**Kick-off: air-powered hand rehabilitation set**

Our customer is a brand that sells home therapy aids through its own web shop. Its buyers have a right hand that no longer opens or closes by itself, often after a stroke. They need a soft glove driven by air, a pump unit for the table, and a wireless sensor glove with which the healthy left hand leads the exercise. We plan 30,000 sets a year.

What it must do:
- Curl each finger by at least 160 degrees and the thumb by 80, then bring all five back to straight.
- Lift 0.1 kg at each fingertip, the drag of a limp finger, even with the finger straight and level.
- Finish a stroke within 15 s with all fingers working.
- Let a relative take any finger out of the exercise, without a menu.
- Free the hand when the user stops it or the battery dies, even if the software hangs.

Limits:
- Fingers lie 23 to 25 mm apart at the knuckles.
- The drive is rated at 5 V and 5 W, runs for 2.5 hours and charges by USB-C.
- The set weighs at most 800 g, and the powered glove 200 g.
- The pump unit stays within 160 x 150 x 70 mm with the hose unplugged.
- Air parts hold 120 kPa. The hose connection takes a 50 N tug, and any hand control on the air line takes 0.6 N m.
- The packed set survives a drop of 0.8 m. Parcels get thrown, and a dead pump on arrival is a return.

The shop price is 149 euros, so the set must leave the factory for 40.

The maker moulds plastics and sews cloth. It has no blow-moulding machine, and every minute at a sewing machine is paid by hand.

The designer's answer:

**What a limp finger asks for**

The hard case is opening, not closing. A straight, level finger with 0.1 kg at its tip hangs about 102 mm beyond the first driven bend at the knuckle: 0.98 N x 102 mm = 0.100 N m. The actuator's own weight, about 5 g for each 22.6 mm of finger, adds some 0.014. So I need 0.114 N m of straightening, and suction can never give more than one atmosphere. Small pumps stall near -75 kPa, so I plan on -60.

A bladder that only inflates, with a spring to open the hand, would be simpler. But the spring would fight every closing stroke and couldn't be switched off. I choose bellows that push under pressure and pull under suction.

**Bellows on the backs of the fingers**

A ribbed bellows lies along each finger, and clips hold its underside to the cloth. The cloth can't lengthen, so pressure stretches the top and the finger curls. The bellows' axis runs 13.5 mm above the middle of the cloth, and that is the lever.

With 20 mm ribs and 13 mm necks I count on an effective area of 192 mm2. Suction gives 0.06 x 192 x 13.5 = 156 N mm. The wall resists bending by about 2.2 N mm a degree, and from its resting curl to straight it takes 18 x 2.2 = 40. That leaves 0.116 N m against 0.114. Ribs of 18 mm would have about 168 mm2 and leave only 0.096, so they fail. Much larger ribs would crowd the next finger at 23 mm.

Five ribs stand between two clips, 22.6 mm apart. The long fingers have five moving groups of 36 degrees, the little finger four of 45 and the thumb four of 22.5. That makes 180 degrees for a finger and 90 for the thumb. Every group is moulded with a bend of 18 degrees, halfway through a long finger's range, so the wall resists opening and closing alike. Without a hand in the glove, the little finger's groups need the most pressure: 27 x 2.2 / (192 x 13.5) = 0.023 N/mm2, or 23 kPa.

Blow moulding a whole bellows is out, since the maker can't do it. Moulding one whole on a core would mean dragging some thirty ribs off a curved core. So I mould short sections in TPU. The core's 17.4 mm crests leave through an 11.7 mm neck, a stretch of just under a half. Three section types make both the five-group and the six-group bellows. The price is 18 solvent-bonded joints, each 7 mm deep inside a clip, with a flat that sets the angle.

The 26 clips are PA6, open at one side so that a neck presses in. The end caps are rigid PVC, because solvent cement joins it to the bellows. Clips and caps are tacked through four eyes.

**Cloth that must not stretch**

The relief valve's 90 kPa pushes with 0.09 x 192 = 17 N along each finger. The finger cloth is 2 mm neoprene, die-cut in short lengths, so that four blanks serve all five fingers. That costs 18 cross seams, and none of these should carry 17 N. Two unbroken polyester tapes under each finger do, and every tack on the finger cloth goes through them. The seams on the back of the hand still take the pull and are to be tested. Loops of stretch knit hold the fingers from below. The panels over the hand are stretched on a last, which saves sewing darts.

**One air line, five cocks**

Taking fingers out could be done with a solenoid valve for each. Five of those at 1.1 W draw 5.5 W, more than the whole rating, and they need five hoses. The 40 euros decide it too: I use one hose, a manifold just behind the wrist and five moulded cocks. The wing lies along the hose when open and across it when shut. A simple cock would trap its air when shut, and no stop could free that finger. So a 1 mm side bore in the plug and a 1 mm vent in the body open a shut finger's bellows to the room. Half-turned, the bellows still has a way out, to the line or to the room. A plug put in backwards would leak when open, so a dot on its hub must then face away from the vent. Bodies are PP, plugs acetal and seals silicone. The ABS manifold is welded ultrasonically.

In the pump unit one diaphragm pump gives 2 l/min, +100 and -75 kPa. A fill and a drain valve choose between pressure and suction. A third valve opens the line to the room whenever it has no current; with current it connects the pressure sensor, which ends the stroke. The power key drives a latch that cuts pump and valves past the controller. A relief valve guards the pressure side. Suction has none, as the pump's stall pulls only 0.075 x 192 = 14 N.

**Fitting the table unit under 70 mm**

Two 18650 cells lie side by side under the main board. Stacked, they would lift the board by 18.6 mm. Its wiring already ends about 3 mm below the display board, so the unit would grow from 61.2 mm over its button to about 77. The case is two moulded ABS shells with 2.4 mm walls. For thrown parcels, the cells sit in a closed fence between foam pads, and the pump lies in foam under a clamp, with a padded stop at each end. The window is laser-cut acrylic.

The hose ends in an acetal bayonet plug. A 50 N tug puts about 24 MPa on its two lugs (each bears on 0.65 x 1.6 mm).

Inside, silicone tubes run on barbs. Leads have keyed plugs, and the lid's ribbon has a loop so that the lid can be laid aside.

**Reading the healthy hand**

Flex sensors in each finger would follow the hand closely, but they mean five sensors and wires sewn into knit. I use one magnet on a slider over the middle knuckle of a bought glove. A fist stretches the knit and draws the slider out, and a Hall switch trips within 1.2 mm. The powered hand therefore makes a whole stroke on command and doesn't copy half a fist. A three-core lead with slack runs to the transmitter.

**Order of assembly and service**

The back and knuckle panels and the finger cloths are sewn first. Loops and pockets go on the bare cloth, then clips and caps. The bonded bellows are pressed into the clips and leak-tested, and palm, cuff, strap, cocks, branches and manifold follow. In the pump unit, pump, valves, cells and board go into the lower shell from above, and the lid closes with four screws from below. The same four screws open it for service, but a new pump or battery also needs the main board lifted out, since it covers the cells and one screw of the pump's clamp. A twist frees the hose.

**Check against the brief**

- Curl: met, 180 degrees for each finger and 90 for the thumb. Back to straight, an empty glove held level needs (18 x 2.2 + 14) / (192 x 13.5) = 0.021 N/mm2, or 21 of the 60 kPa of suction, with its own weight; for a limp hand, see the next line.
- Lift: to be tested. On paper it is 0.116 against 0.114 N m at the straight finger, with the load right under the tip cap and no margin for one further out. On a hand, suction pulls about joints some 10 mm lower and gains lever. Should it still fall short, taller clips and end caps must raise the bellows. Closing at 80 kPa leaves at least 0.148 N m, at the fully curled little finger.
- Stroke: from -60 to +80 kPa the glove's 90 cm3 take 126 cm3 of free air. Curling swells the bellows by some 37 cm3, which take 67 more, so a stroke lasts about 10 s at a mean 20 cm3/s. The controller ends any stroke at 13 s. To be tested.
- Power: met on paper only, 2.5 W for the pump, 2.2 for two valves and 0.2 for electronics make 4.9 W of the 5. Scatter between pumps can eat that up, so the draw at 80 kPa is to be measured.
- Run time: to be tested. On paper it is 14.8 Wh x 0.85 / 5 W = 2.5 h, with nothing spare for an ageing battery. The pack therefore needs cells of more than 2 Ah each before release.
- Charging: met on paper, by a USB-C socket on the main board. Its mouth lies in an opening of the case that also takes the plug's grip.
- Mass: about 720 g, of which the powered glove is 170. Both are estimates, to be weighed.
- Size: met, 140 x 132 x 61.2 mm with the air socket and button.
- Knuckle spacing: met as drawn, but closely: the clips' feet are 22.6 mm wide at 23 mm. Tacking may stray by more than the 0.4 mm between them, so sewn gloves are to be tried at 23 mm.
- Taking a finger out: met, a quarter turn by hand.
- Release: met. The vent valve frees the fingers whose cocks are open, and a shut cock frees its own. From 80 kPa some 25 cm3 of free air leave by its vent at about 80 cm3/s, in under half a second.
- 120 kPa: hoop stress in the bellows is 0.12 x 8.7 / 0.65 = 1.6 MPa, low for TPU, which breaks at about 30. The bonds, the manifold's weld, the cocks' seals, which also keep the vents shut, and the life of the folds are to be tested.
- Tug: the lugs hold, with 24 MPa where acetal yields at about 60; the hose's grip on its barbs is to be tested.
- Cock: about 18 MPa on the stop teeth, which PP bears, as it yields near 30. To be tested on warm parts.
- Drop: to be tested.
- Sensor glove: a fist should draw 3 mm or more. To be tested on small hands.
- Price: not costed, which must be done before moulds are ordered. One pump, hand cocks, a bought knit glove and shared bellows sections serve it. The 28 bonds (18 between sections, 10 at the end caps), 18 cloth seams, 19 loops and pockets and 36 tacked clips and caps work against it.

design.py (build123d, millimetres) builds the pieces and their assembly, and ends with product, the parts list, where each made piece names the folder of its shop programs. Its other words: bodies: what moves as one, the first standing still; joins: how the copies of a body hold; joints: a tree, each at 0 in the pose drawn; holds_by: the pair that keeps a setting, or hand, or load; stops: copies that meet at the end of a range; followers: pushed along until they touch; springs: their two ends; cables: drawn only; order: each copy with the way it comes from, and how far; show: about six seconds of the product at work; stands: false if it is held, hung or bolted down; mounted: what a wall, door or bench holds; flexes: a piece that bends as the hinge; slings: cloth or cord fast to two bodies; yearly: how many are made in a year; spec: the ratings, loads, sizes and flows of such a product; turn: leaves its place by turning; drives: what moves each axis; tools: tool points with their payload. Part 1 of 3:

FILE: design.py
"""Pneumatic hand rehabilitation set: powered right glove, pump unit and sensor glove, as worn."""

import functools
import math

from build123d import *


# A pose is (x, y, z, yaw, pitch, roll). A run is (length, degrees by which it bends down).
HAND_POSE = (-122, -104, 239, 55, -50, 53)  # x toward the fingertips, y toward the thumb, z out of the back of the hand

# Bellows: one group of five ribs between two clips
PITCH, SADDLE = 22.6, 9  # clip to clip along the cloth, and the part of it that a clip keeps flat
LIFT = 13.5  # bellows axis over the middle of the cloth: the lever of the air
RIBS, RIB_D, NECK_D = 5, 20, 13
ROOT_GROUPS = 2  # the first section runs from the inlet over the knuckle
CREST, SHOULDER, SHOULDER_D, ROOT_LAND = 0.5, 1.3, 19.1, 0.5  # crests and roots are blunt, so that they don't crack
FOLD_WALL, FOLD_D, FOLD_LAND, FOLD_TIP = 0.65, 17.4, 0.8, 0.3  # polyurethane of 80 A, which suction can straighten; a neck stretches by under a half as it is stripped off its core
REST_BEND = 18
SPIGOT_D, SPIGOT_IN, SOCKET_OUT, KEY_DEEP = 11.6, 3.4, 3.6, 0.5  # inside a clip a spigot is bonded 7 mm deep in a cored socket, with 0.1 of play and a flat that clocks it
CLIP_W, CLIP_D, CLIP_MOUTH, CLIP_FOOT_W, CLIP_FOOT_T = 8, 16.6, 9.4, 22.6, 1.4
EYE_D, EYE_PITCH = 1.3, (3.8, 19.4)  # a foot is tacked on like a button, through four eyes
TUNNEL_W, TUNNEL_FLOOR, TUNNEL_ROOF = 13.4, 1.4, 1.6  # it evens the walls
SEAT_W, SEAT_FLOOR, SEAT_BACK = 8.5, 1.8, 1
DRAFT = 0.6

# Pose of the first clip, the joints that the rib groups after the first lie over, and the full curl of each of these groups
LONG_JOINTS = ("MCP 1", "MCP 2", "PIP 1", "PIP 2", "DIP")
FINGERS = {
    "thumb": ((30.5, 56.5, -21.5, 7.5, -2.5, -16), ("MCP 1", "MCP 2", "IP 1", "IP 2"), 22.5),  # it closes beside the index finger
    "index": ((54.5, 18, -4.5, -1, -13, 2), LONG_JOINTS, 36),
    "middle": ((58, -7, -7, -7, -9, 4), LONG_JOINTS, 36),
    "ring": ((51.5, -29.5, -7, -10, -1.5, 2), LONG_JOINTS, 36),
    "little": ((35, -50, -8.5, -11, 4, 0.5), ("MCP 1", "MCP 2", "PIP", "DIP"), 45),
}
LONG = ("index", "middle", "ring")  # these have a clip next to their inlet seat
SEAT_TURN = {"thumb": -24, "little": 13}  # about the bellows, so that the foot stands on the flank of the hand

# Cloth of the powered glove
CLOTH_T, LINING_T = 2, 1.5
FINGER_W, KNUCKLE_W, KNUCKLE_LAP, TIP_W, TIP_OUT, TIP_R = 28, 23, 6, 23, 16, 11
WEBBED, WEB_W = ("middle", "ring"), 6  # over the knuckles their cloth reaches this much further toward the thumb, under its neighbour
STAY_T = 0.4  # two woven polyester stay tapes a finger, 6 mm wide and good for 150 N each
STALL_W, STALL_DEEP, STALL_LAP = 22, 19, 6  # palm side; the lap is the seam allowance
POCKET_L, POCKET_SIDE_L, POCKET_FLOOR_W, POCKET_FLAP_W, POCKET_NOTCH = 20, 10.5, 9, 12, 1.5
FINGER_LOOP, THUMB_STALL = (18, 6.5), (22.5, 14)  # length at the cloth and at the palm side
RIM_Z, KNUCKLE_RIM_Z = -33, -16  # side seam of back and palm; edges of the knuckle panel, under which thumb and little finger come out
BACK_ROWS = [  # x, and the points (y, height over the rim) from the little finger's side to the thumb's
    (6, [(-34, 0), (-32, 11.5), (-24, 21.5), (-11, 27), (4, 28), (19, 27), (32, 21.5), (40, 11.5), (42, 0)]),
    (22, [(-54, 0), (-52, 13), (-43, 23.5), (-23, 26), (0, 26.5), (24, 26.5), (41, 23), (53, 10), (56, 0)]),
    (38, [(-64, 0), (-63, 15), (-55, 24), (-35, 27), (-4, 25), (28, 26.5), (48, 16.5), (62, 9), (65, 0)]),
    (53, [(-67, 0), (-66, 13), (-57, 19.5), (-37, 25.5), (-4, 26.5), (28, 28), (49, 10.5), (65, 6.5), (69, 0)])]
KNUCKLE_ROWS = [
    (53, [(-47, 0), (-44, 6), (-28, 10), (-4, 9.5), (22, 12.5), (37, 5), (40, 0)]),
    (66, [(-45, 0), (-42, 5), (-28, 7), (-4, 10), (22, 13.5), (36, 8), (40, 0)]),
    (80, [(-43, 0), (-40, 3.5), (-28, 4), (-4, 8.5), (22, 11.5), (36, 7), (40, 0)])]
PALM_ROWS = [(x, [(-y, high) for y, high in spots[::-1]]) for x, spots in BACK_ROWS[:3]]
CUFF_Y, CUFF_W, CUFF_R, CUFF_FLAT, CUFF_TAB_R, CUFF_TAB_TURN, CUFF_END_R = 4, 23, 27, 20, 42, 74, 6
STRAP_POSE, STRAP_W, STRAP_END_R = (21, 30, -5.5, 10, -0.5, -20), 23, 11
STRAP_RUNS = [(44, 0), (16, 14), (3, 0), (25, 133), (62, 0)]  # over the web of the thumb and back across the palm
HOOK_L, HOOK_W, HOOK_AT, HOOK_T, TAPE_R = 27, 11, 27, 1, 1
ZIGZAG_FROM, ZIGZAG_PITCH, ZIGZAG_W, ZIGZAG_STITCHES = 60, 2.5, 4, 44
CUFF_HOOK = (CUFF_FLAT, CUFF_W - 3)

# Hand cocks: they stand in steps along and above the hand, so that the wings pass each other whichever are shut
COCKS = {"thumb": (-3, 49.5, -6.5, 29, 9, -22), "index": (0, 16, 4.5, 8, 10, 10), "middle": (-4.5, -2.5, 8, 2, 4, 15), "ring": (-1, -22, 7, -12, 0, 20), "little": (1.5, -41, 4.5, -17, -6, 15)}
COCK_D, COCK_TOP, COCK_BOTTOM, COCK_BORE, CROWN_D, CROWN_Z, CROWN_TOP = 10.4, 4.6, -7, 2.8, 11.4, 3.6, 7.1
BARREL_D, STEM_D, WAIST_D, WAIST_FLATS, WAIST_L, STEM_BORE = 7, 6.7, 5.2, 4.4, 6.4, 2.6
COCK_VENT, DOT_D = 1, 0.8  # side bore of the plug and vent of the body: they open a shut finger to the room; the dot on the hub stands over the side bore
SEAL_D, SEAL_WEB_D, SEAL_L, SEAL_BEAD = 7.5, 6.6, 6, 1  # its beads are squeezed by a fifth; they seal ports and stem, and hold the setting
PRONG_W, PRONG_T, PRONG_ROOT, PRONG_END, PRONG_D = 2.4, 0.9, -4, -8.6, 7.7
HANDLE_L, HANDLE_W, HANDLE_H, HUB_D, HUB_Z, HUB_HOLLOW, TAB_W = 27, 3.8, 4.5, 10.6, 7.5, 6, 2
COCK_TURN = 90

# Hoses (outside, bore) and their barbs (crest, length)
HOSE, SLEEVE, TUBE, FINE_TUBE = (6, 4), (9, 5), (5, 3), (4.5, 2)
HOSE_BARB, SLEEVE_BARB, TUBE_BARB, FINE_BARB, BARB_RISE = (4.8, 6.5), (6.2, 6.5), (3.9, 6), (2.8, 6), 0.22  # they stretch polyurethane by a fifth, silicone by a quarter or more
THUMB_LOOP = [(-77, -7, 2), (-92, 0, 0), (-100, 14, -2), (-95, 30, -4), (-72, 39, -5), (-45, 37, -4)]
TUBE_WAYS = {"pressure": [(-12.5, -0.5, 21.5), (-15.5, 16, 23)], "sensor": [(32, -47, 31), (34.5, -40, 34.5), (29, -28, 39), (21, -16, 39.5)]}
SUPPLY_WAY = [(-142, -151, 159), (-158, -145, 129), (-197, -112, 92), (-242, -58, 60), (-271, 1, 33), (-276, 36, 14), (-257, 50, 5.5), (-207, 39, 5), (-151, 20, 11), (-116, 5, 19)]

# Manifold
MANIFOLD_POSE = (-40, -12, 5, 3, -6, 9)
COVER_L, COVER_W, COVER_TOP, COVER_BOTTOM, COVER_BEVEL, COVER_WALL = 64, 33, 8.5, -6.5, 3.5, 1.8
CHAMBER_L, CHAMBER_W, CHAMBER_H, CHAMBER_WALL, BASE_T = 54, 9, 9, 1.5, 2
DIRECTOR_W, DIRECTOR_H, DIRECTOR_ANGLE = 0.6, 0.4, 60  # energy director of the ultrasonic weld; the chamber is drawn standing on it, and sinks by its height as it melts
BRANCH_PITCH, REAR_PITCH = 15.5, 8
COVER_SCREWS, SINK_D, SINK_DEEP = [(-9.5, -15), (-9.5, 15)], 4.8, 2.2  # the heads lie sunk, clear of the forearm

# Pump unit
CASE_X, CASE_Y, CASE_R, CASE_TOP, SEAM_Z, FOOT_H = 130, 132, 30, 60, 38, 3
TOP_R, CASE_DRAFT = 14, 1.5
BOTTOM_R, WALL, LIP_H, LIP_T, PLAY = 12, 2.4, 1.8, 1, 0.25
FLOOR_Z, CEILING_Z = FOOT_H + WALL, CASE_TOP - WALL
WINDOW_X, WINDOW_W, WINDOW_L, WINDOW_T, WINDOW_LAP, WINDOW_R = 7.5, 43, 76, 1.5, 3.5, 2
BUTTON_X, BUTTON_L, BUTTON_W, BUTTON_PROUD = -28.5, 20, 7, 1.2
BUTTON_TRAVEL, BUTTON_PLAY = 0.25, 0.4  # the play takes up the scatter of posts, stem and switch
VENT_X, VENT_Z, VENT_D, VENT_SLOTS, VENT_PITCH, VENT_W, VENT_LAND = 10, 34, 28, 11, 2.4, 1.1, 2
SOCKET_Z, SOCKET_D, SOCKET_HEAD, SOCKET_OUT_L, SOCKET_IN_L, SOCKET_FLAT = 23, 8, 10.5, 10, 4.5, 3.4  # M8 x 0.75 bulkhead socket; a flat keeps it from turning
COLLAR_D, COLLAR_L, GRIP_GROOVE = 9, 4.5, 1
SWELL_D, SWELL_AT, SWELL_L = 7.6, 4.5, 11  # where the hose stretches over the plug's barb
NOSE_D, NOSE_L, NOSE_BORE = 5.9, 10, 2.2
RING_D, CORD, GROOVE_W, RING_AT = 4.5, 1, 1.4, 7.8  # O-ring, squeezed by a fifth
SHANK_D, SHANK_L, LUG_W, LUG_SPAN, LUG_TURN, PIP_D, PIP_AT, PIP_PROUD = 6.9, 4.2, 1.6, 8.4, 60, 1.2, 17, 0.25  # bayonet
CASE_SCREWS = [(sx * 45, sy * 54) for sx in (-1, 1) for sy in (-1, 1)]
FEET = [(sx * 36, sy * 40) for sx in (-1, 1) for sy in (-1, 1)]
BOSS_D, PILOT_D, CLEAR_D, WELL_D = 6.4, 2.4, 3.3, 6.4  # for 2.9 tapping screws
POST_D, POST_PILOT, POST_CLEAR, BOARD_CLEAR = 4.8, 1.8, 2.5, 2.7  # for 2.2 tapping screws
RIB_T, BUTTRESS_L = 1.5, 7
PUMP_AT, PUMP_HEAD_D, PUMP_HEAD_L, MOTOR_D, MOTOR_L, PORT_PITCH = (3, -13, 21), 27, 21, 24.4, 31, 14  # 370 pump
FOAM_T, FOAM_W, CLAMP_X, CLAMP_W, CLAMP_T, CLAMP_SPAN = 3, 24, 39.5, 10, 2, 42
VALVE_X, VALVE_L, VALVE_W, VALVE_H, VALVE_HEAD_L, VALVE_HEAD_D = -36, 20, 15, 13, 9, 10  # 0520 solenoid valves
VENT_VALVE_AT = (-5, -49, 30)
GAUGE_AT, GAUGE_W, GAUGE_H, GAUGE_PITCH = (14, 20.5), 12, 7.5, 4  # XGZP6899D pressure sensor
GAUGE_PORT, GAUGE_SHANK = (3, 6.5), (2.37, 3.5)  # its ports stretch the 2 mm bore by a half at the crest and a fifth on the shank; the proof pressure swells it by a tenth
REDUCER_D, REDUCER_L, REDUCER_BORE = 5.5, 2, 1.5
TEE_HUB, TEE_BORE, TEE_GAP, FILTER_D, FILTER_L, RELIEF_D, RELIEF_L = 3, 1.8, 2, 8, 8, 9, 7
PACK_AT, CELL_D, PACK_L = (20.5, 30.2), 18.6, 69  # two 18650 cells side by side
PACK_PAD, VALVE_PAD, PUMP_PAD, PAD_ROOM, HOLD_DOWN_X = (60, 30), (10, 10), (8, 14), 2, -39.7  # foam pads, squeezed by a third, hold pack, solenoids and pump
FENCE_H, BUTTRESSES, PUMP_STOP_Z = 14.5, (-14, -6, 14), 17
BOARD_T, MAIN_Z = 1.6, 28
MAIN_OUTLINE = [(-15, 4.5), (61, 4.5), (61, 40), (56, 47), (37, 47), (37, 62.9), (-15, 62.9)]
MAIN_SCREWS = [(0, 8.5), (56, 8.5), (0, 52.5), (32, 52.5)]
USB_X, USB_W, USB_H, USB_AXIS = 16, 12.6, 7, 1.65  # the opening takes the grip of a USB-C plug
USB_SHELL_W, USB_SHELL_L, USB_FRONT = 8.94, 7.35, 63.9  # the socket reaches 1 mm past the board, into the opening
MAIN_PLUGS = {"pump": (33, 8, 180, 2), "fill": (-10, 19, 90, 2), "drain": (-9.5, 8, 180, 2), "vent": (23, 8, 180, 2), "battery": (47, 43.5, 0, 3), "display": (0, 36, 90, 6)}  # x, y, turn, poles
LCD_T, LCD_GAP, DISPLAY_OUTLINE, DISPLAY_PLUG = 5, 0.4, (-36, -42, 43, 42), (-22, 30, 90, 6)
DISPLAY_SCREWS = [(x, y) for x in (-29, 38.5) for y in (-20, 20)]
DISPLAY_Z = CEILING_Z - WINDOW_T - LCD_GAP - LCD_T - BOARD_T
SWITCH_W, SWITCH_H, SWITCH_BODY_H, SWITCH_KNOB = 6, 4.3, 3.5, 3.5  # 6 x 6 tactile switch
PH_PITCH, PH_W, PH_H, PH_FLOOR, PH_PLUG_W, PH_PLUG_H, PH_GRIP = 2, 5, 6.6, 2.1, 3.5, 8.6, 0.06  # JST PH for surface mounting: no pin comes through toward the cells

# Sensor glove: sections (pose, half width, half thickness) and stalls (way, diameter at the root and at the hem)
KNIT_T, WRIST_POSE, WRIST_D, WRIST_L, WRIST_RIBS = 1.2, (-69, 135, 61, -30, 13, -57), 57, 13, 48
PALM_SECTIONS = [((-44, 118, 58, -26, 18, -57), 34, 34), ((-22, 107, 51, -20, 26, -54), 38, 38), ((3, 106, 41, -13, 32, -51), 38, 31), ((21, 107, 34, -9, 37, -48), 33, 17)]
STALLS = [([(-42, 111, 60), (-17, 90, 68), (5, 74, 73), (17, 65, 73)], 52, 22), ([(4, 98, 57), (23, 89, 53), (38, 81, 41)], 26, 21),
          ([(11, 110, 51), (32, 103, 42), (48, 93, 24)], 25, 21), ([(13, 121, 39), (36, 117, 28), (55, 108, 9)], 24, 19), ([(4, 127, 27), (22, 132, 19), (37, 132, 5.7)], 22, 17)]
SENDER_POSE, SENDER_L, SENDER_W, SENDER_H, SENDER_WALL = (-16, 116, 101.9, 33, 21, -8), 33, 42, 15, 1.5
SENDER_BOARD_L, SENDER_BOARD_W, SENDER_BOARD_T, SENDER_BOARD_Z, LAMP_Y = 29.6, 35.5, 1, -1.6, -15
LEAD_Z, LEAD_HOLE, LEAD_D, BUSH_D, BUSH_COLLAR = 1.8, 2.6, 1.4, 3.8, 1
ARM_Y, ARM_W, ARM_T, ARM_L, ARM_BARB, TONGUE_L = 11, 4, 1.1, 11, 0.8, 2  # the cap snaps into two windows underneath
TOP_TONGUE_L, TOP_TONGUE_W, TOP_TONGUE_T = 8, 24, 1.4  # a long tongue under the roof keeps it from tipping out of them
RAIL_T, RAIL_PLAY, RAIL_Y = 1.6, 0.15, 16.5
CELL_PADS, CELL_PITCH = (-12, -9.5), 2
SH_AT, SH_L, SH_W, SH_H, SH_WALL, SH_PITCH, SH_OUT = (-10.5, 9.2), 4.25, 5, 2.9, 0.4, 1, 2  # JST SH socket and plug of the sensor's lead, near the case's mouth
POUCH_L, POUCH_W, POUCH_T = 26.5, 15, 3  # 301525 cell
POUCH_CLEAR = 2  # it lies this far beyond the tips of the cap's arms, which lift 0.9 as they snap in
POUCH_X = SENDER_WALL - SENDER_L / 2 + ARM_L + POUCH_CLEAR + POUCH_W / 2
STAND_D, STAND_NECK, STAND_H, STAND_X = 22, 12, 6, 4
STAND_PILOT, STITCH_HOLES, STITCH_CIRCLE, STITCH_D = 9, 8, 18, 1.5
SENSOR_POSE, SENSOR_L, SENSOR_W, SENSOR_H, SENSOR_WALL = (10.5, 115.5, 76, -40, 22, -36), 20, 14, 8, 1.2
ROD_D, ROD_L, ROD_Z, ROD_TRAVEL = 4, 32, 4.9, 8  # a fist draws it out by 3 mm or more; the rest is overtravel
HEEL_L, HEEL_H = 7, (1.6, 0.5)  # only the base's heel is glued, so that 25 mm of knit stretch between it and the anchor's stitches
SHOE_L, SHOE_W, SHOE_H, MAGNET_DROP = 5, 8, 5.6, 0.8
SHOE_X = SENSOR_WALL + (SHOE_L - SENSOR_L) / 2 + 0.15  # at the open hand
SPRING_WIRE, SPRING_D, SPRING_COILS, SPRING_FREE, SPRING_L = 0.35, 5.7, 6, 14.2, 12.3  # it returns the slider with 0.27 to 1.4 N; rail, guides and roof keep its end coil on the wall round the rod's notch
ANCHOR_L, ANCHOR_W, ANCHOR_H = 9, 10, 11.2
ANCHOR_SLOPE, ANCHOR_SWING, ANCHOR_FOOT = 12, (-18, 18), (13, 16)  # the block is sewn to the finger and swings with it
PIN_D, PIN_L, PIN_WALL, PIN_SLOT, PIN_Z = 1.5, 8, 0.3, 0.18, 7.2  # on an ISO 8752 spring pin through the rod
ROD_EYE_D = 1.9  # the pin is up to 1.8 across as sold, and the anchor's nylon cheeks hardly close it
MAGNET_D, MAGNET_L = 2, 3  # its south pole is marked and points at the anchor: at the open hand it lies over the Hall switch's face, and the field changes sign as it passes
HALL_L, HALL_W, HALL_T, HALL_LEGS, HALL_PITCH = 3, 4, 1.5, 1.5, 1.27  # flat TO-92 with cropped legs
HALL_TRIP = 1.2  # 19 mT at the open hand (on from 4), none after this stroke (off under 1), and reversed beyond it
HALL_X = SHOE_X + HALL_TRIP

LOW = (Align.CENTER, Align.CENTER, Align.MIN)
FORWARD = Rot(0, 90, 0)  # lays z along x


def place(x, y, z, yaw=0, pitch=0, roll=0):
    return Pos(x, y, z) * Rot(0, 0, yaw) * Rot(0, pitch, 0) * Rot(roll, 0, 0)


def point(at, x=0, y=0, z=0):
    return (at * Pos(x, y, z)).position


def way(at, x=0, y=0, z=0):
    return point(at, x, y, z) - at.position


def along(runs, s):
    """The frame at s along runs that start along x; straight on beyond both ends."""
    at = Location()
    for length, bend in runs:
        step = max(min(s, length), 0)
        if bend:
            r = length / math.radians(bend)
            at = at * Pos(0, 0, -r) * Rot(0, bend * step / length, 0) * Pos(0, 0, r)
        else:
            at = at * Pos(step, 0, 0)
        s -= step
    return at * Pos(s, 0, 0)


def section_runs(before=0, after=0):
    return [(SADDLE / 2 + before, 0), (PITCH - SADDLE, REST_BEND), (SADDLE / 2 + after, 0)]


def band(runs, thick, width):
    """A strip of cloth that follows runs."""
    with BuildPart() as strip:
        with BuildSketch(Plane.XZ):
            with BuildLine():
                s = 0
                for length, bend in runs:
                    for side in (-1, 1):
                        a, m, b = ((p.X, p.Z) for p in (point(along(runs, s + f * length), z=side * thick / 2) for f in (0, 0.5, 1)))
                        ThreePointArc(a, m, b) if bend else Line(a, b)
                    s += length
                for end in (0, s):
                    Line(*((p.X, p.Z) for p in (point(along(runs, end), z=side * thick / 2) for side in (-1, 1))))
            make_face()
        extrude(amount=width / 2, both=True)
    return strip.part


def corners(part, at, width):
    """The two short edges at the end of a strip."""
    return [part.edges().sort_by(lambda e: (e.center() - point(at, y=side * width / 2)).length)[0] for side in (-1, 1)]


def barb(size, root=0):
    """A hose tail along x, with two teeth; it reaches root behind its shoulder."""
    r, length = size[0] / 2, size[1]
    low = r - BARB_RISE
    with BuildPart() as tail:
        with BuildSketch():
            Polygon((-root, 0), (length, 0), (length, low - 0.05), (0.65 * length, r), (0.65 * length, low), (0.3 * length, r), (0.3 * length, low), (0.3, low), (-0.1, low + 0.3), (-root, low + 0.3), align=None)
        revolve(axis=Axis.X)
    return tail.part


def tapered(sketch, plane, height, draft=DRAFT):
    with BuildPart() as prism:
        extrude(plane * sketch, height, dir=plane.z_dir, taper=draft)
    return prism.part


def boss(d, height, draft=DRAFT):
    return Solid.make_cone(d / 2, d / 2 - height * math.tan(math.radians(draft)), height)


def rod(d, x0, x1):
    """A cylinder along x."""
    return Solid.make_cylinder(d / 2, x1 - x0, Plane.YZ.offset(x0))


def bore(d, x0, x1):
    """A cored passage along x that is d wide at x1 and narrows toward x0."""
    return Pos(x1, 0, 0) * Rot(0, -90, 0) * boss(d, x1 - x0)


HAND = place(*HAND_POSE)


# ---- Powered glove: bellows, clips and seats


MIDDLE = along(section_runs(), PITCH / 2)  # of a rib group, on the cloth


def bellows_middle(groups):
    """The origin of a section of so many rib groups, seen from its first clip."""
    return along(section_runs() * groups, groups * PITCH / 2)


def on_bellows(groups, s, step=0):
    """The frame on the bellows' axis over the place s of the cloth, a step further on."""
    return bellows_middle(groups).inverse() * along(section_runs() * groups, s) * Pos(step, 0, LIFT)


def bellows_skin(groups, neck=0, wall=0):
    """The outside of a section, or its air room; neck lengthens the inlet end through a clip. A row is (place along the cloth, step along the bellows, diameter)."""
    start, rib, spigot, socket = SADDLE / 2, (PITCH - SADDLE) / RIBS, SPIGOT_D - 2 * wall, NECK_D - 2 * wall
    if wall:
        nose, flank = [(0, spigot)], [(0, FOLD_LAND, socket), (rib / 2, -FOLD_TIP / 2, FOLD_D)]
    else:
        nose, flank = [(0, spigot - 0.3), (0.6, spigot)], [(0, ROOT_LAND / 2, socket), (rib / 2, -SHOULDER / 2, SHOULDER_D), (rib / 2, -CREST / 2, RIB_D)]
    fold = [*flank, *((rib - s, -step, d) for s, step, d in flank[::-1])]
    rows = [*((-SPIGOT_IN - neck, *row) for row in nose), (start - neck, wall - 0.8, spigot), *[(start - neck, wall, socket)] * bool(neck)]
    rows += [(n * PITCH + start + k * rib + s, step, d) for n in range(groups) for k in range(RIBS) for s, step, d in fold] + [(groups * PITCH + SOCKET_OUT, 0, socket)]
    with BuildPart() as skin:
        add(Solid.make_loft([Wire.make_circle(d / 2, Plane(on_bellows(groups, s, step) * FORWARD * Rot(0, 0, 90))) for s, step, d in rows], ruled=True))
        for end, d, length in ((wall - neck, spigot, PITCH), (groups * PITCH - 0.8 + wall, socket, SPIGOT_IN - 0.8 + 2 * wall)):  # the flats
            with Locations(on_bellows(groups, end) * Pos(0, 0, KEY_DEEP - d / 2)):
                Box(length, d, 2 * KEY_DEEP, align=(Align.MAX, Align.CENTER, Align.MAX), mode=Mode.SUBTRACT)
    return skin.part


def bellows(groups, neck=0):
    with BuildPart() as part:
        add(bellows_skin(groups, neck))
        add(bellows_skin(groups, neck, FOLD_WALL), mode=Mode.SUBTRACT)
    return part.part


def make_root_bellows():
    return bellows(ROOT_GROUPS, neck=SADDLE)


def make_short_root_bellows():
    return bellows(ROOT_GROUPS)


def make_easy_bellows():
    return bellows(1)


def saddle_outline(mouth=False):
    """Section of clips and seats: an arch on a foot with two sewing flanges. A clip is open toward the little finger."""
    foot = CLOTH_T / 2
    with BuildSketch() as outline:
        with Locations((0, LIFT)):
            Circle(CLIP_D / 2)
        with Locations((0, (LIFT + foot) / 2)):
            Rectangle(CLIP_D, LIFT - foot)
        with Locations((0, foot + CLIP_FOOT_T / 2)):
            Rectangle(CLIP_FOOT_W, CLIP_FOOT_T)
        fillet([v for v in outline.vertices() if abs(abs(v.X) - CLIP_D / 2) < 0.01 and v.Y < LIFT / 2], 0.3)
        if mouth:
            with Locations((0, LIFT)):
                Circle(NECK_D / 2, mode=Mode.SUBTRACT)
            with Locations((-CLIP_D / 2, LIFT + 0.8)):
                Rectangle(CLIP_D, CLIP_MOUTH, mode=Mode.SUBTRACT)
            fillet([v for v in outline.vertices() if v.X < -1 and abs(abs(v.Y - LIFT - 0.8) - CLIP_MOUTH / 2) < 0.01], 0.45)  # lead-in
    return outline.sketch


def tunnel(plane, length):
    with BuildSketch() as slot:
        with Locations((0, CLOTH_T / 2 + TUNNEL_FLOOR)):
            Rectangle(TUNNEL_W, LIFT / 2, align=(Align.CENTER, Align.MIN))
        with Locations((0, LIFT)):
            Circle(NECK_D / 2 + TUNNEL_ROOF, mode=Mode.SUBTRACT)
        fillet(slot.vertices(), 0.6)
    return tapered(slot.sketch, plane, length)


def eyes():
    return [Pos(at.position) * Solid.make_cylinder(EYE_D / 2, CLOTH_T / 2 + CLIP_FOOT_T) for at in GridLocations(*EYE_PITCH, 2, 2).local_locations]


def make_clip():
    face = Plane.YZ.offset(-CLIP_W / 2)
    with BuildPart() as clip:
        add(tapered(saddle_outline(mouth=True), face, CLIP_W))
        add([tunnel(face, CLIP_W), *eyes()], mode=Mode.SUBTRACT)
    return clip.part


def seat(d, depth):
    """A cup on a foot, open toward -x."""
    face = Plane.YZ.offset(-SEAT_W / 2)
    with BuildPart() as cup:
        add(tapered(saddle_outline(), face, depth + SEAT_FLOOR))
        fillet([e for e in cup.edges().group_by(Axis.X)[-1] if e.center().Z > CLOTH_T / 2 + CLIP_FOOT_T + 1], 0.6)
        add([tunnel(face, depth + SEAT_FLOOR), *eyes()], mode=Mode.SUBTRACT)
        with Locations(Pos(-SEAT_W / 2, 0, LIFT) * FORWARD):
            add(boss(d + 0.2, depth), mode=Mode.SUBTRACT)
    return cup.part


def make_tip_seat():
    return seat(NECK_D, SEAT_W)


def make_inlet_seat():
    with BuildPart() as cap:
        add(seat(SPIGOT_D, SEAT_W - SEAT_FLOOR))
        with Locations((SEAT_W / 2, 0, LIFT)):
            add(barb(SLEEVE_BARB, root=0.5))
            add(Rot(0, 0, 180) * bore(COCK_BORE + 0.2, -SLEEVE_BARB[1], SEAT_FLOOR), mode=Mode.SUBTRACT)
    return cap.part



FLAT, BEND, HALF_BEND, TIP_FLAT = (SADDLE, 0), (PITCH - SADDLE, REST_BEND), ((PITCH - SADDLE) / 2, REST_BEND / 2), (SADDLE / 2 + TIP_OUT, 0)
KNUCKLE_RUNS = [(KNUCKLE_LAP + SADDLE / 2, 0), BEND, FLAT, HALF_BEND]
EASY_RUNS, TIP_RUNS = [HALF_BEND, FLAT, HALF_BEND], [HALF_BEND, TIP_FLAT]


def run_length(runs):
    return sum(length for length, _ in runs)


def knuckle_blank(web=False):
    """Corners (along, across) of the flat cloth."""
    end = run_length(KNUCKLE_RUNS)
    edge = [(0, KNUCKLE_W / 2), (PITCH, FINGER_W / 2), (end, FINGER_W / 2)]
    wing = [edge[0], (KNUCKLE_LAP, FINGER_W / 2 + WEB_W), (end - WEB_W, FINGER_W / 2 + WEB_W), edge[-1]]
    return [(s, -y) for s, y in edge] + (wing if web else edge)[::-1]


def tip_blank():
    end = run_length(TIP_RUNS)
    edge = [(0, FINGER_W / 2), (end - TIP_OUT, TIP_W / 2), (end, TIP_W / 2)]
    return [(s, -y) for s, y in edge] + edge[::-1]


def cut_cloth(runs, blank):
    """A blank laid along runs: a band, trimmed square to the cloth beside each edge."""
    half = max(abs(y) for _, y in blank)
    with BuildPart() as cloth:
        add(band(runs, CLOTH_T, 2 * half))
        for (s0, y0), (s1, y1) in zip(blank, blank[1:]):
            if s0 != s1 and min(abs(y0), abs(y1)) < half:
                rows = [(s0 + (s1 - s0) * n / 4, y0 + (y1 - y0) * n / 4) for n in range(5)]
                add(Solid.make_loft([along(runs, s) * Pos(0, y + math.copysign(half, y), 0) * FORWARD * Wire.make_rect(2 * CLOTH_T, 2 * half) for s, y in rows], ruled=True), mode=Mode.SUBTRACT)
    return cloth.part


def make_knuckle_cloth():
    return cut_cloth(KNUCKLE_RUNS, knuckle_blank())


def make_web_cloth():
    return cut_cloth(KNUCKLE_RUNS, knuckle_blank(web=True))


def make_easy_cloth():
    return band(EASY_RUNS, CLOTH_T, FINGER_W)


def make_tip_cloth():
    with BuildPart() as cloth:
        add(cut_cloth(TIP_RUNS, tip_blank()))
        fillet(corners(cloth, along(TIP_RUNS, run_length(TIP_RUNS)), TIP_W), TIP_R)
    return cloth.part


LOOP_R, HEM_R = (STALL_W - LINING_T) / 2, 1.5 * LINING_T
LOOP_SIDE = [(STALL_LAP, 0), (math.pi * HEM_R / 2, 90), (STALL_DEEP - STALL_W / 2 - HEM_R - LINING_T / 2, 0)]
LOOP_RUNS = [*LOOP_SIDE, (math.pi * LOOP_R, 180), *LOOP_SIDE[::-1]]


def stall(top, bottom):
    """Holds the finger to the cloth, sewn on a post bed through both turned-in ends; it narrows toward the palm, so that the finger can curl."""
    edge = [(top / 2, 1), (top / 2, -HEM_R), (bottom / 2, -STALL_DEEP + LINING_T / 2), (bottom / 2, -STALL_DEEP)]
    with BuildPart() as loop:
        add(band(LOOP_RUNS, LINING_T, top))
        with BuildSketch(Plane.YZ):
            Polygon(*edge[::-1], *[(-y, z) for y, z in edge], align=None)
        extrude(amount=2 * STALL_W, both=True, mode=Mode.INTERSECT)
    return loop.part


def make_finger_loop():
    return stall(*FINGER_LOOP)


def make_thumb_stall():
    return stall(*THUMB_STALL)


def pocket_arm(floor, r):
    """From the middle of the pocket's floor round the finger, up to the cloth, and turned in."""
    return [(floor, 0), (math.pi * r / 2, 90), (STALL_DEEP - LINING_T - r - HEM_R, 0), (math.pi * HEM_R / 2, 90), (STALL_LAP, 0)]


POCKET_R = LOOP_R - POCKET_FLOOR_W / 2
POCKET_SIDE, POCKET_FLAP = pocket_arm(POCKET_FLOOR_W / 2, POCKET_R), pocket_arm(POCKET_L - (POCKET_SIDE_L + LINING_T) / 2 - POCKET_R, POCKET_R)


def make_tip_pocket():
    """Folded from a flat T: two sides go round the finger and a flap along x goes over its tip. Each is sewn on by its turned-in allowance."""
    with BuildPart() as pocket:
        add(band(POCKET_FLAP, LINING_T, POCKET_FLAP_W))
        with GridLocations(0, 2 * POCKET_FLOOR_W, 1, 2):  # the flap is narrower where it leaves the floor
            Box(POCKET_SIDE_L + 2 * POCKET_NOTCH, POCKET_FLOOR_W, 2 * LINING_T, mode=Mode.SUBTRACT)
        with Locations(Rot(0, 0, 90), Rot(0, 0, -90)):
            add(band(POCKET_SIDE, LINING_T, POCKET_SIDE_L))
    return pocket.part


def arch(rows, less=0):
    """A solid over z = 0, through rows; with less, the room under a cloth of that thickness."""
    grid = [[Vector(x, y, high) for y, high in spots] for x, spots in rows]
    beside = lambda items, n: (items[max(n - 1, 0)], items[min(n + 1, len(items) - 1)])
    sections = []
    for k, row in enumerate(grid):
        spots = []
        for n, spot in enumerate(row):
            (left, right), (rear, front) = beside(row, n), beside(grid, k)
            inward = Vector(0, (right - left).Z, (left - right).Y * (0 < n < len(row) - 1)).normalized()
            slope = (front[n] - rear[n]).dot(inward) / (front[n] - rear[n]).X
            spots.append(spot + inward * less * math.hypot(1, slope))
        ends = [(0, 0, spots[1].Z), (0, 0, -spots[-2].Z)]
        sections.append(Wire([Edge.make_spline(spots, ends, parameters=list(range(len(row))), scale=False), Edge.make_line(spots[-1], spots[0])]))
    return Solid.make_loft(sections)


def panel(rows):
    with BuildPart() as cloth:
        add(arch(rows))
        add(arch(rows, CLOTH_T), mode=Mode.SUBTRACT)
    return cloth.part


def make_back_panel():
    return panel(BACK_ROWS)


def make_knuckle_panel():
    return panel(KNUCKLE_ROWS)


def make_palm_panel():
    return panel(PALM_ROWS)


CUFF_STEP = CLOTH_T + HOOK_T  # the tab lies over the band's start, with the hook tape between
CUFF_RUNS = [(CUFF_FLAT, 0), (math.pi * CUFF_R, 180), (CUFF_FLAT, 0), (math.pi * (CUFF_R + CUFF_STEP / 2), 180), (CUFF_FLAT, 0), (math.radians(CUFF_TAB_TURN) * CUFF_TAB_R, CUFF_TAB_TURN), (8, 0)]


def make_cuff():
    with BuildPart() as cuff:
        add(band(CUFF_RUNS, CLOTH_T, CUFF_W))
        fillet(corners(cuff, along(CUFF_RUNS, run_length(CUFF_RUNS)), CUFF_W), CUFF_END_R)
    return cuff.part


def make_thumb_strap():
    with BuildPart() as strap:
        add(band(STRAP_RUNS, CLOTH_T, STRAP_W))
        fillet(corners(strap, Location(), STRAP_W), STRAP_END_R)
    return strap.part


def tape_patch(length, width, thick):
    with BuildPart() as tape:
        with BuildSketch():
            RectangleRounded(length, width, TAPE_R)
        extrude(amount=thick)
    return tape.part


def make_strap_hook_tape():
    return tape_patch(HOOK_L, HOOK_W, HOOK_T)


def make_cuff_hook_tape():
    return tape_patch(*CUFF_HOOK, HOOK_T)


# ---- Powered glove: cocks and manifold


def waist(length):
    """The plug's waist; its flats key the seal."""
    with BuildPart() as core:
        Cylinder(WAIST_D / 2, length)
        Box(WAIST_FLATS, WAIST_D + 1, length, mode=Mode.INTERSECT)
    return core.part


def make_cock_seal():
    """A greased sleeve with two ring beads, and four beads between them that part the ports."""
    with BuildPart() as seal:
        Cylinder(SEAL_D / 2, SEAL_L)
        chamfer(seal.edges().filter_by(GeomType.CIRCLE), 0.25)
        with BuildSketch():
            Circle(SEAL_D)
            Circle(SEAL_WEB_D / 2, mode=Mode.SUBTRACT)
            with PolarLocations(0, 2, COCK_TURN / 2, 180):
                Rectangle(3 * SEAL_D, SEAL_BEAD, mode=Mode.SUBTRACT)
        extrude(amount=SEAL_L / 2 - SEAL_BEAD, both=True, mode=Mode.SUBTRACT)
        add(waist(WAIST_L), mode=Mode.SUBTRACT)
        add(rod(COCK_BORE, -SEAL_D, SEAL_D), mode=Mode.SUBTRACT)
        add(Rot(0, 0, 90) * rod(COCK_VENT + 0.2, -SEAL_D, SEAL_D), mode=Mode.SUBTRACT)  # on both sides, so that it fits either way round
    return seal.part


def barrel():
    """The bore of a cock, with a lead-in for the seal."""
    r, slope = BARREL_D / 2, math.tan(math.radians(DRAFT))
    with BuildPart() as room:
        with BuildSketch(Plane.XZ):
            Polygon((0, COCK_BOTTOM), *[(r + z * slope, z) for z in (COCK_BOTTOM, CROWN_TOP - 0.6)], (r + 0.45, CROWN_TOP), (0, CROWN_TOP), align=None)
        revolve(axis=Axis.Z)
    return room.part


def make_cock_body():
    """Air comes in at -x, and that of a shut finger goes out at +y. Two teeth of the crown leave the plug's tabs a quarter turn."""
    r, crown = COCK_D / 2, CROWN_D / 2
    with BuildPart() as body:
        with BuildSketch(Plane.XZ):
            Polygon((0, COCK_BOTTOM), (r - 0.1, COCK_BOTTOM), (r, 0), (r, CROWN_Z - 0.5), (crown, CROWN_Z), (crown - 0.1, CROWN_TOP), (0, CROWN_TOP), align=None)
        revolve(axis=Axis.Z)
        for turn, size in ((0, SLEEVE_BARB), (180, HOSE_BARB)):
            with Locations(Rot(0, 0, turn) * Pos(r, 0, 0)):
                add(barb(size, root=1.5))
        add(rod(COCK_BORE, -COCK_D - HOSE_BARB[1], COCK_D + SLEEVE_BARB[1]), mode=Mode.SUBTRACT)
        add(Rot(0, 0, 90) * rod(COCK_VENT, 0, COCK_D), mode=Mode.SUBTRACT)
        add(barrel(), mode=Mode.SUBTRACT)
        with Locations(*[Rot(0, 0, turn) * Pos(-TAB_W / 2, -TAB_W / 2, COCK_TOP) for turn in (0, 180)]):
            Box(COCK_D, COCK_D, COCK_D, align=Align.MIN, mode=Mode.SUBTRACT)
    return body.part


def prongs():
    """They spring out under the body."""
    r, catch_z = STEM_D / 2, COCK_BOTTOM - 0.25
    with BuildPart() as pair:
        with BuildSketch(Plane.XZ):
            Polygon((0, PRONG_END), (r - 0.1, PRONG_END), (PRONG_D / 2, catch_z - 0.4), (PRONG_D / 2, catch_z), (r, catch_z), (r, PRONG_ROOT), (0, PRONG_ROOT), align=None)
        revolve(axis=Axis.Z)
        Box(PRONG_W, COCK_D, 2 * COCK_D, mode=Mode.INTERSECT)
        Box(COCK_D, STEM_D - 2 * PRONG_T, 2 * COCK_D, mode=Mode.SUBTRACT)
    return pair.part


def make_cock_plug():
    top, r = HUB_Z + HANDLE_H, STEM_D / 2
    with BuildPart() as plug:
        with BuildSketch(Plane.XY.offset(HUB_Z)) as wings:
            SlotOverall(HANDLE_L, HANDLE_W)
            Circle(HUB_D / 2)
            fillet([v for v in wings.vertices() if 1 < abs(v.X) < HUB_D / 2 and abs(v.Y) > 1], 3)
        extrude(amount=HANDLE_H)
        draft([f for f in plug.faces() if abs(f.normal_at().Z) < 0.1], Plane.XY.offset(HUB_Z), 2)
        fillet(plug.edges().group_by(Axis.Z)[-1], 0.6)
        for low, high in ((WAIST_L / 2, HUB_Z), (PRONG_ROOT, -WAIST_L / 2)):
            with Locations((0, 0, low)):
                Cylinder(r, high - low, align=LOW)
        add(waist(WAIST_L))
        with Locations((0, 0, COCK_TOP + 0.25)):
            Box(HUB_D - 0.3, TAB_W, HUB_Z - COCK_TOP - 0.25, align=LOW)  # stop tabs
        add(prongs())
        add(rod(STEM_BORE, -COCK_D, COCK_D), mode=Mode.SUBTRACT)
        add(Rot(0, 0, -90) * rod(COCK_VENT, 0, COCK_D), mode=Mode.SUBTRACT)  # meets the finger's port when shut
        with Locations((0, 1.5 - HUB_D / 2, top)):
            Cylinder(DOT_D / 2, 0.8, mode=Mode.SUBTRACT)
        with BuildSketch(Plane.XZ):
            Polygon((0, COCK_TOP), (r - 1.5, COCK_TOP), (r - 1.3, HUB_Z), (HUB_HOLLOW / 2 - 0.2, HUB_Z + 1.5), (HUB_HOLLOW / 2, top), (0, top), align=None)
        revolve(axis=Axis.Z, mode=Mode.SUBTRACT)
    return plug.part


BRANCH_PORTS = [Pos(CHAMBER_W / 2, (1.5 - k) * BRANCH_PITCH, 0) for k in range(4)]
THUMB_PORT, SUPPLY_PORT = (Pos(-CHAMBER_W / 2, side * REAR_PITCH / 2, 0) * Rot(0, 0, 180) for side in (1, -1))
MANIFOLD_PORTS = [*BRANCH_PORTS, THUMB_PORT, SUPPLY_PORT]


def chamber_room(less=CHAMBER_WALL):
    with BuildSketch() as plan:
        RectangleRounded(CHAMBER_W - 2 * less, CHAMBER_L - 2 * less, 2.5 - less)
    return plan.sketch


def make_manifold_chamber():
    rim = Plane.XY.offset(DIRECTOR_H - CHAMBER_H / 2)
    with BuildPart() as chamber:
        add(tapered(chamber_room(0), Plane.XY, CHAMBER_H / 2))
        mirror(about=Plane.XY)
        split(bisect_by=rim)
        with BuildSketch(rim):
            add(chamber_room((CHAMBER_WALL - DIRECTOR_W) / 2))
            add(chamber_room((CHAMBER_WALL + DIRECTOR_W) / 2), mode=Mode.SUBTRACT)
        extrude(amount=-DIRECTOR_H, taper=DIRECTOR_ANGLE / 2)
        with Locations(*MANIFOLD_PORTS):
            add(barb(HOSE_BARB, root=0.5))
            add(bore(NOSE_BORE, -CHAMBER_W / 2, HOSE_BARB[1]), mode=Mode.SUBTRACT)
        add(tapered(chamber_room(), Plane.XY.offset(-CHAMBER_H / 2), CHAMBER_H - CHAMBER_WALL), mode=Mode.SUBTRACT)
    return chamber.part


def oval(less):
    with BuildSketch() as plan:
        SlotOverall(COVER_L - 2 * less, COVER_W - 2 * less, rotation=90)
    return plan.sketch


def make_manifold_base():
    with BuildPart() as base:
        extrude(Plane.XY.offset(COVER_BOTTOM) * oval(COVER_WALL + 0.25), BASE_T)
        with BuildSketch(Plane.XY.offset(COVER_BOTTOM + BASE_T)):
            add(chamber_room(CHAMBER_WALL + 0.1))
            offset(amount=-1, kind=Kind.INTERSECTION, mode=Mode.SUBTRACT)
        extrude(amount=1)  # the tongue that locates the chamber for welding
        with Locations(*[(x, y, COVER_BOTTOM) for x, y in COVER_SCREWS]):
            add(Pos(0, 0, BASE_T) * boss(SINK_D + 3, SINK_DEEP))
            add(boss(SINK_D, SINK_DEEP), mode=Mode.SUBTRACT)
            Cylinder(POST_CLEAR / 2, SINK_DEEP + BASE_T, align=LOW, mode=Mode.SUBTRACT)
    return base.part


def cover_skin(less=0):
    with BuildPart() as skin:
        add(tapered(oval(less), Plane.XY.offset(COVER_BOTTOM), COVER_TOP - COVER_BOTTOM - less, CASE_DRAFT))
        chamfer(skin.edges().group_by(Axis.Z)[-1], COVER_BEVEL - 0.6 * less)
    return skin.part


def make_manifold_cover():
    foot = COVER_BOTTOM + SINK_DEEP + BASE_T
    with BuildPart() as cover:
        add(cover_skin())
        add(cover_skin(COVER_WALL), mode=Mode.SUBTRACT)
        for port in MANIFOLD_PORTS:
            with BuildSketch(Plane(origin=port.position, x_dir=way(port, y=1), z_dir=way(port, x=1))):
                Circle(HOSE[0] / 2 + 0.4)
                Polygon((-HOSE[0] / 2 - 0.6, COVER_BOTTOM), (HOSE[0] / 2 + 0.6, COVER_BOTTOM), (HOSE[0] / 2 + 0.4, 0), (-HOSE[0] / 2 - 0.4, 0), align=None)
            extrude(amount=COVER_W, mode=Mode.SUBTRACT)
        with Locations(*[Pos(x, y, COVER_TOP - COVER_WALL / 2) * Rot(180, 0, 0) for x, y in COVER_SCREWS]):
            add(boss(POST_D + 0.2, COVER_TOP - COVER_WALL / 2 - foot))
        with Locations(*[(x, y, foot) for x, y in COVER_SCREWS]):
            add(boss(POST_PILOT, COVER_TOP - COVER_WALL - foot), mode=Mode.SUBTRACT)
    return cover.part


def hose(size, start, end, through=(), grip=HOSE_BARB[1]):
    """A length of hose from the shoulder of one barb to that of another."""
    a, b = point(start, x=grip), point(end, x=grip)
    with BuildLine() as route:
        if (a - b).cross(way(start, x=1)).length < 0.01:
            Line(point(start, x=0.3), point(end, x=0.3))
        else:
            Line(point(start, x=0.3), a)
            Spline(a, *through, b, tangents=(way(start, x=1), way(end, x=-1)), tangent_scalars=(1, 1))
            Line(b, point(end, x=0.3))
    outer, inner = (Shell.sweep(Wire.make_circle(d / 2, Plane(point(start, x=0.3), z_dir=way(start, x=1))), route.wire()) for d in size)
    rim = lambda skin, port: Wire([min(skin.edges(), key=lambda e: (e.center(CenterOf.MASS) - point(port, x=0.3)).length)])
    with BuildPart() as length:
        add(Solid(Shell([*outer.faces(), *inner.faces(), *(Face(rim(outer, port), [rim(inner, port)]) for port in (start, end))])))
    return length.part


def clip_frames(finger):
    """Where each clip of a finger stands on the hand; the last frame is the tip seat's."""
    pose, joints, _ = FINGERS[finger]
    frames = [place(*pose)]
    for _ in range(len(joints) + 1):
        frames.append(frames[-1] * along(section_runs(), PITCH))
    return frames


def inlet_frame(finger):
    return clip_frames(finger)[0] * place(-SEAT_BACK - SADDLE * (finger in LONG), 0, LIFT, 180, 0, -SEAT_TURN.get(finger, 0)) * Pos(0, 0, -LIFT)


def make_sleeve(finger):
    return hose(SLEEVE, place(*COCKS[finger]) * Pos(COCK_D / 2, 0, 0), inlet_frame(finger) * Pos(SEAT_W / 2, 0, LIFT))


def make_branch(finger):
    port = dict(zip(FINGERS, [THUMB_PORT, *BRANCH_PORTS]))[finger]
    through = [point(place(*MANIFOLD_POSE) * port, x=COVER_W / 2), *THUMB_LOOP] if finger == "thumb" else []
    return hose(HOSE, place(*MANIFOLD_POSE) * port, place(*COCKS[finger]) * Rot(0, 0, 180) * Pos(COCK_D / 2, 0, 0), through)

def make_supply_hose():
    port = HAND * place(*MANIFOLD_POSE) * SUPPLY_PORT
    tail, r = PLUG * Pos(COLLAR_L, 0, 0), HOSE[0] / 2 - 0.1
    with BuildPart() as swell:
        with BuildSketch():
            with BuildLine():
                Spline((0.5, r), (SWELL_AT, SWELL_D / 2), (SWELL_L, r))
                Line((SWELL_L, r), (0.5, r))
            make_face()
        revolve(axis=Axis.X)
    with BuildPart() as supply:
        add(hose(HOSE, port, tail, [point(port, x=COVER_W / 2), *SUPPLY_WAY], SWELL_L + 1))
        add(tail * swell.part)
    return supply.part


# ---- Pump unit: shells


@functools.cache
def case_skin(side, less=0):
    """The upper (1) or lower (-1) half of the case as a solid, less a wall."""
    high, edge = (CASE_TOP - SEAM_Z, TOP_R) if side > 0 else (SEAM_Z - FOOT_H, BOTTOM_R)
    with BuildPart() as skin:
        with BuildSketch(Plane((0, 0, SEAM_Z), x_dir=(1, 0, 0), z_dir=(0, 0, side))):
            RectangleRounded(CASE_X - 2 * less, CASE_Y - 2 * less, CASE_R - less)
        extrude(amount=high - less, taper=CASE_DRAFT)
        fillet(skin.edges().group_by(Axis.Z)[-1 if side > 0 else 0], edge - less)
    return skin.part


def lip(inset, height):
    with BuildPart() as plate:
        with BuildSketch(Plane.XY.offset(SEAM_Z)):
            RectangleRounded(CASE_X - 2 * inset, CASE_Y - 2 * inset, CASE_R - inset)
        extrude(amount=height)
    return plate.part


def vent_slots(side):
    """One round field of slots straddles the seam."""
    with BuildPart() as slots:
        with BuildSketch(Plane.XZ.offset(CASE_Y / 2 - WALL - 2)):
            for k in range(VENT_SLOTS):
                x = (k - VENT_SLOTS // 2) * VENT_PITCH
                half = math.sqrt((VENT_D / 2) ** 2 - x * x)
                z0, z1 = (SEAM_Z + VENT_LAND, VENT_Z + half) if side > 0 else (VENT_Z - half, min(SEAM_Z - VENT_LAND, VENT_Z + half))
                if z1 - z0 > 1:
                    with Locations((VENT_X + x, (z0 + z1) / 2)):
                        Rectangle(VENT_W, z1 - z0)
        extrude(amount=WALL + 3)
    return slots.part


def make_upper_shell():
    ceiling = CASE_TOP - WALL / 2
    with BuildPart() as shell:
        with Locations(*[Pos(x, y, CASE_TOP) * Rot(180, 0, 0) for x, y in CASE_SCREWS]):
            add(boss(BOSS_D, CASE_TOP - SEAM_Z))
        with Locations(*[Pos(x, y, ceiling) * Rot(180, 0, 0) for x, y in DISPLAY_SCREWS]):
            add(boss(POST_D, ceiling - DISPLAY_Z - BOARD_T))
        with BuildSketch(Plane.XY.offset(ceiling)):  # the rim that locates the window
            with Locations((WINDOW_X, 0)):
                RectangleRounded(WINDOW_W + 2 * (WINDOW_LAP + 1.5), WINDOW_L + 2 * (WINDOW_LAP + 1.5), WINDOW_R + 1.5)
                RectangleRounded(WINDOW_W + 2 * (WINDOW_LAP + 0.4), WINDOW_L + 2 * (WINDOW_LAP + 0.4), WINDOW_R, mode=Mode.SUBTRACT)
        extrude(amount=-WALL / 2 - 1)
        add(case_skin(1, WALL / 4), mode=Mode.INTERSECT)
        add(case_skin(1) - case_skin(1, WALL))
        for x, y, z in HOLD_DOWNS:  # crossed ribs hold the solenoids down
            for size in ((6, RIB_T + 0.2), (RIB_T + 0.2, 9)):
                add(tapered(Face.make_rect(*size), Plane((x, y, ceiling), x_dir=(1, 0, 0), z_dir=(0, 0, -1)), ceiling - z - PAD_ROOM))
        add(lip(WALL - LIP_T - PLAY, LIP_H + PLAY) - lip(WALL + 1, LIP_H + PLAY), mode=Mode.SUBTRACT)  # rebate for the lower shell's lip
        with Locations(*[(x, y, SEAM_Z) for x, y in CASE_SCREWS]):
            add(boss(PILOT_D, CEILING_Z - SEAM_Z - 1), mode=Mode.SUBTRACT)
        with Locations(*[(x, y, DISPLAY_Z + BOARD_T) for x, y in DISPLAY_SCREWS]):
            add(boss(POST_PILOT, WINDOW_T + LCD_T), mode=Mode.SUBTRACT)
        with BuildSketch(Plane.XY.offset(CEILING_Z)):
            with Locations((WINDOW_X, 0)):
                Rectangle(WINDOW_W - 1.5, WINDOW_L - 1.5)
        with BuildSketch(Plane.XY.offset(CEILING_Z + 1)):
            with Locations((WINDOW_X, 0)):
                Rectangle(WINDOW_W - 1.4, WINDOW_L - 1.4)
        with BuildSketch(Plane.XY.offset(CASE_TOP)):
            with Locations((WINDOW_X, 0)):
                Rectangle(WINDOW_W + 1, WINDOW_L + 1)
        loft(ruled=True, mode=Mode.SUBTRACT)
        with BuildSketch(Plane.XY.offset(CEILING_Z)):
            with Locations((BUTTON_X, 0)):
                SlotOverall(BUTTON_L + 0.5, BUTTON_W + 0.5, rotation=90)
        extrude(amount=WALL, mode=Mode.SUBTRACT)
        add(vent_slots(1), mode=Mode.SUBTRACT)
    return shell.part


SOCKET = place(-CASE_X / 2 + (SEAM_Z - SOCKET_Z) * math.tan(math.radians(CASE_DRAFT)), 0, SOCKET_Z, 180, CASE_DRAFT)  # x points out of the wall
PLUG = SOCKET * Pos(SOCKET_OUT_L, 0, 0)
TEE = Pos(VALVE_X, 0, SOCKET_Z)
TEE_REACH = TEE_HUB + 2 * TUBE_BARB[1] + TEE_GAP  # to the shoulder of the barb opposite
FILL_VALVE = place(VALVE_X, TEE_REACH + VALVE_HEAD_L, SOCKET_Z, -90)  # the front ports of these two face the tee: without current, they shut the pump off from the glove
DRAIN_VALVE = place(VALVE_X, -TEE_REACH - VALVE_HEAD_L, SOCKET_Z, 90, 0, 180)
VENT_VALVE = Pos(VENT_VALVE_AT)  # without current it opens the glove to the room; with current, to the pressure sensor
VALVES = [FILL_VALVE, DRAIN_VALVE, VENT_VALVE]
VALVE_PADS = [point(valve, -VALVE_L / 2) + (0, 0, VALVE_H / 2 - 0.5) for valve in VALVES]  # on the coils
HOLD_DOWNS = [(HOLD_DOWN_X if valve is not VENT_VALVE else pad.X, pad.Y, pad.Z) for valve, pad in zip(VALVES, VALVE_PADS)]  # clear of the display board
GAUGE = place(*GAUGE_AT, MAIN_Z + BOARD_T, -90)
PUMP_ENDS = [place(PUMP_AT[0] + x, PUMP_AT[1], 0, turn) for x, turn in ((0, 180), (PUMP_HEAD_L + MOTOR_L, 0))]  # x points away from the pump
CLAMP_SCREWS = [(CLAMP_X, PUMP_AT[1] + side * CLAMP_SPAN / 2) for side in (-1, 1)]
BED_R = MOTOR_D / 2 + FOAM_T - 0.8  # the foam is squeezed by a quarter


def wells():
    """The rooms of the case screws' heads, open below."""
    return [Pos(x, y, FOOT_H - 1) * boss(WELL_D + 0.7, SEAM_Z - WALL - FOOT_H + 1) for x, y in CASE_SCREWS]


def rib(x, y, length, top, turn=0):
    with BuildSketch() as plan:
        with Locations((x, y)):
            Rectangle(length, RIB_T, rotation=turn)
    return tapered(plan.sketch, Plane.XY.offset(FLOOR_Z - 1), top - FLOOR_Z + 1)


def make_lower_shell():
    root = FLOOR_Z - 1
    with BuildPart() as shell:
        with Locations(*[(x, y, FOOT_H) for x, y in CASE_SCREWS]):
            add(boss(WELL_D + 3.7, SEAM_Z - FOOT_H))
        for spots, top in ((MAIN_SCREWS, MAIN_Z), (CLAMP_SCREWS, PUMP_AT[2])):
            with Locations(*[(x, y, root) for x, y in spots]):
                add(boss(BOSS_D, top - root))
        for side in (-1, 1):  # the pump's bed
            add(rib(CLAMP_X + side * (CLAMP_W + 4) / 2, PUMP_AT[1], 2 * BED_R + 3, PUMP_AT[2] - 3, 90))
        with Locations(PUMP_AT):
            add(rod(2 * BED_R, CLAMP_X - PUMP_AT[0] - CLAMP_W, CLAMP_X - PUMP_AT[0] + CLAMP_W), mode=Mode.SUBTRACT)
        for end in PUMP_ENDS:  # a buttressed stop behind each of the pump's pads
            add(rib(point(end, PAD_ROOM + RIB_T / 2).X, PUMP_AT[1], PUMP_PAD[1] + 2, PUMP_STOP_Z, 90))
            for side in (-1, 1):
                add(rib(point(end, PAD_ROOM + RIB_T / 2 + BUTTRESS_L / 2).X, PUMP_AT[1] + side * PUMP_PAD[1] / 3, BUTTRESS_L, PUMP_STOP_Z))
        for valve in VALVES:  # two end stops and two forks for each solenoid
            turn = 90 * (valve is VENT_VALVE)
            for at in (point(valve, x) for x in (RIB_T / 2 + PLAY, -VALVE_L - RIB_T / 2 - PLAY)):
                add(rib(at.X, at.Y, VALVE_HEAD_D, at.Z - VALVE_HEAD_D / 2 - PLAY, turn))
            for at in (point(valve, -share * VALVE_L) for share in (0.2, 0.8)):
                add(rib(at.X, at.Y, VALVE_W + 5, at.Z + 2, turn))
                with Locations(place(at.X, at.Y, at.Z + VALVE_H / 2, turn, 0, 180)):
                    add(tapered(Face.make_rect(VALVE_W + 3 * PLAY, 2 * RIB_T), Plane.XY, VALVE_H), mode=Mode.SUBTRACT)
        reach_x, reach_y = (half + RIB_T / 2 + 0.3 for half in (PACK_L / 2, CELL_D))
        for side in (-1, 1):  # the battery's fence is closed all round, and buttressed where it stands far from the wall
            add(rib(PACK_AT[0], PACK_AT[1] + side * reach_y, 2 * reach_x + RIB_T, FLOOR_Z + FENCE_H))
            add(rib(PACK_AT[0] + side * reach_x, PACK_AT[1], 2 * reach_y, FLOOR_Z + FENCE_H, 90))
        for y in BUTTRESSES:
            add(rib(PACK_AT[0] - reach_x - BUTTRESS_L / 2, PACK_AT[1] + y, BUTTRESS_L, FLOOR_Z + FENCE_H))
        add(case_skin(-1, WALL / 4), mode=Mode.INTERSECT)
        add(case_skin(-1) - case_skin(-1, WALL))
        add(lip(WALL - LIP_T, LIP_H) - lip(WALL, LIP_H))
        add(wells(), mode=Mode.SUBTRACT)
        with Locations(*[(x, y, SEAM_Z - WALL) for x, y in CASE_SCREWS]):
            Cylinder(CLEAR_D / 2, WALL, align=LOW, mode=Mode.SUBTRACT)
        for spots, top in ((MAIN_SCREWS, MAIN_Z), (CLAMP_SCREWS, PUMP_AT[2])):
            with Locations(*[Pos(x, y, top) * Rot(180, 0, 0) for x, y in spots]):
                add(boss(PILOT_D, top - FLOOR_Z - 1), mode=Mode.SUBTRACT)
        with BuildSketch(Plane.YZ.offset(-CASE_X / 2)):
            with Locations((0, SOCKET_Z)):
                Circle(SOCKET_D / 2 + 0.15)
            split(bisect_by=Plane.XZ.offset(-SOCKET_Z - SOCKET_FLAT - 0.2))
        extrude(amount=WALL + 2, mode=Mode.SUBTRACT)
        with BuildSketch(Plane.XZ.offset(-CASE_Y / 2)):
            with Locations((USB_X, MAIN_Z + BOARD_T + USB_AXIS)):
                SlotOverall(USB_W, USB_H)
        extrude(amount=WALL + 0.4, mode=Mode.SUBTRACT)
        add(vent_slots(-1), mode=Mode.SUBTRACT)
    return shell.part


def make_window():
    with BuildPart() as pane:
        with BuildSketch():
            RectangleRounded(WINDOW_W + 2 * WINDOW_LAP, WINDOW_L + 2 * WINDOW_LAP, WINDOW_R)
        extrude(amount=WINDOW_T)
    return pane.part


def make_button():
    """z = 0 is the top of its flange, which lies under the shell; the stem stands on the switch."""
    high, stem = BUTTON_PLAY + WALL + BUTTON_PROUD, CEILING_Z - BUTTON_PLAY - DISPLAY_Z - BOARD_T - SWITCH_H
    with BuildPart() as button:
        with BuildSketch():
            SlotOverall(BUTTON_L, BUTTON_W, rotation=90)
        extrude(amount=high, taper=1)
        fillet(button.edges().group_by(Axis.Z)[-1], 0.9)
        with BuildSketch():
            SlotOverall(BUTTON_L + 3, BUTTON_W + 3, rotation=90)
        extrude(amount=-1)
        with BuildSketch(Plane.XY.offset(-1)):
            SlotOverall(BUTTON_L - 2.6, BUTTON_W - 2.6, rotation=90)
        extrude(amount=high - 0.4, taper=1, mode=Mode.SUBTRACT)
        with Locations(Pos(0, 0, high - 1) * Rot(180, 0, 0)):
            add(boss(2.2, high - 1 + stem))
    return button.part
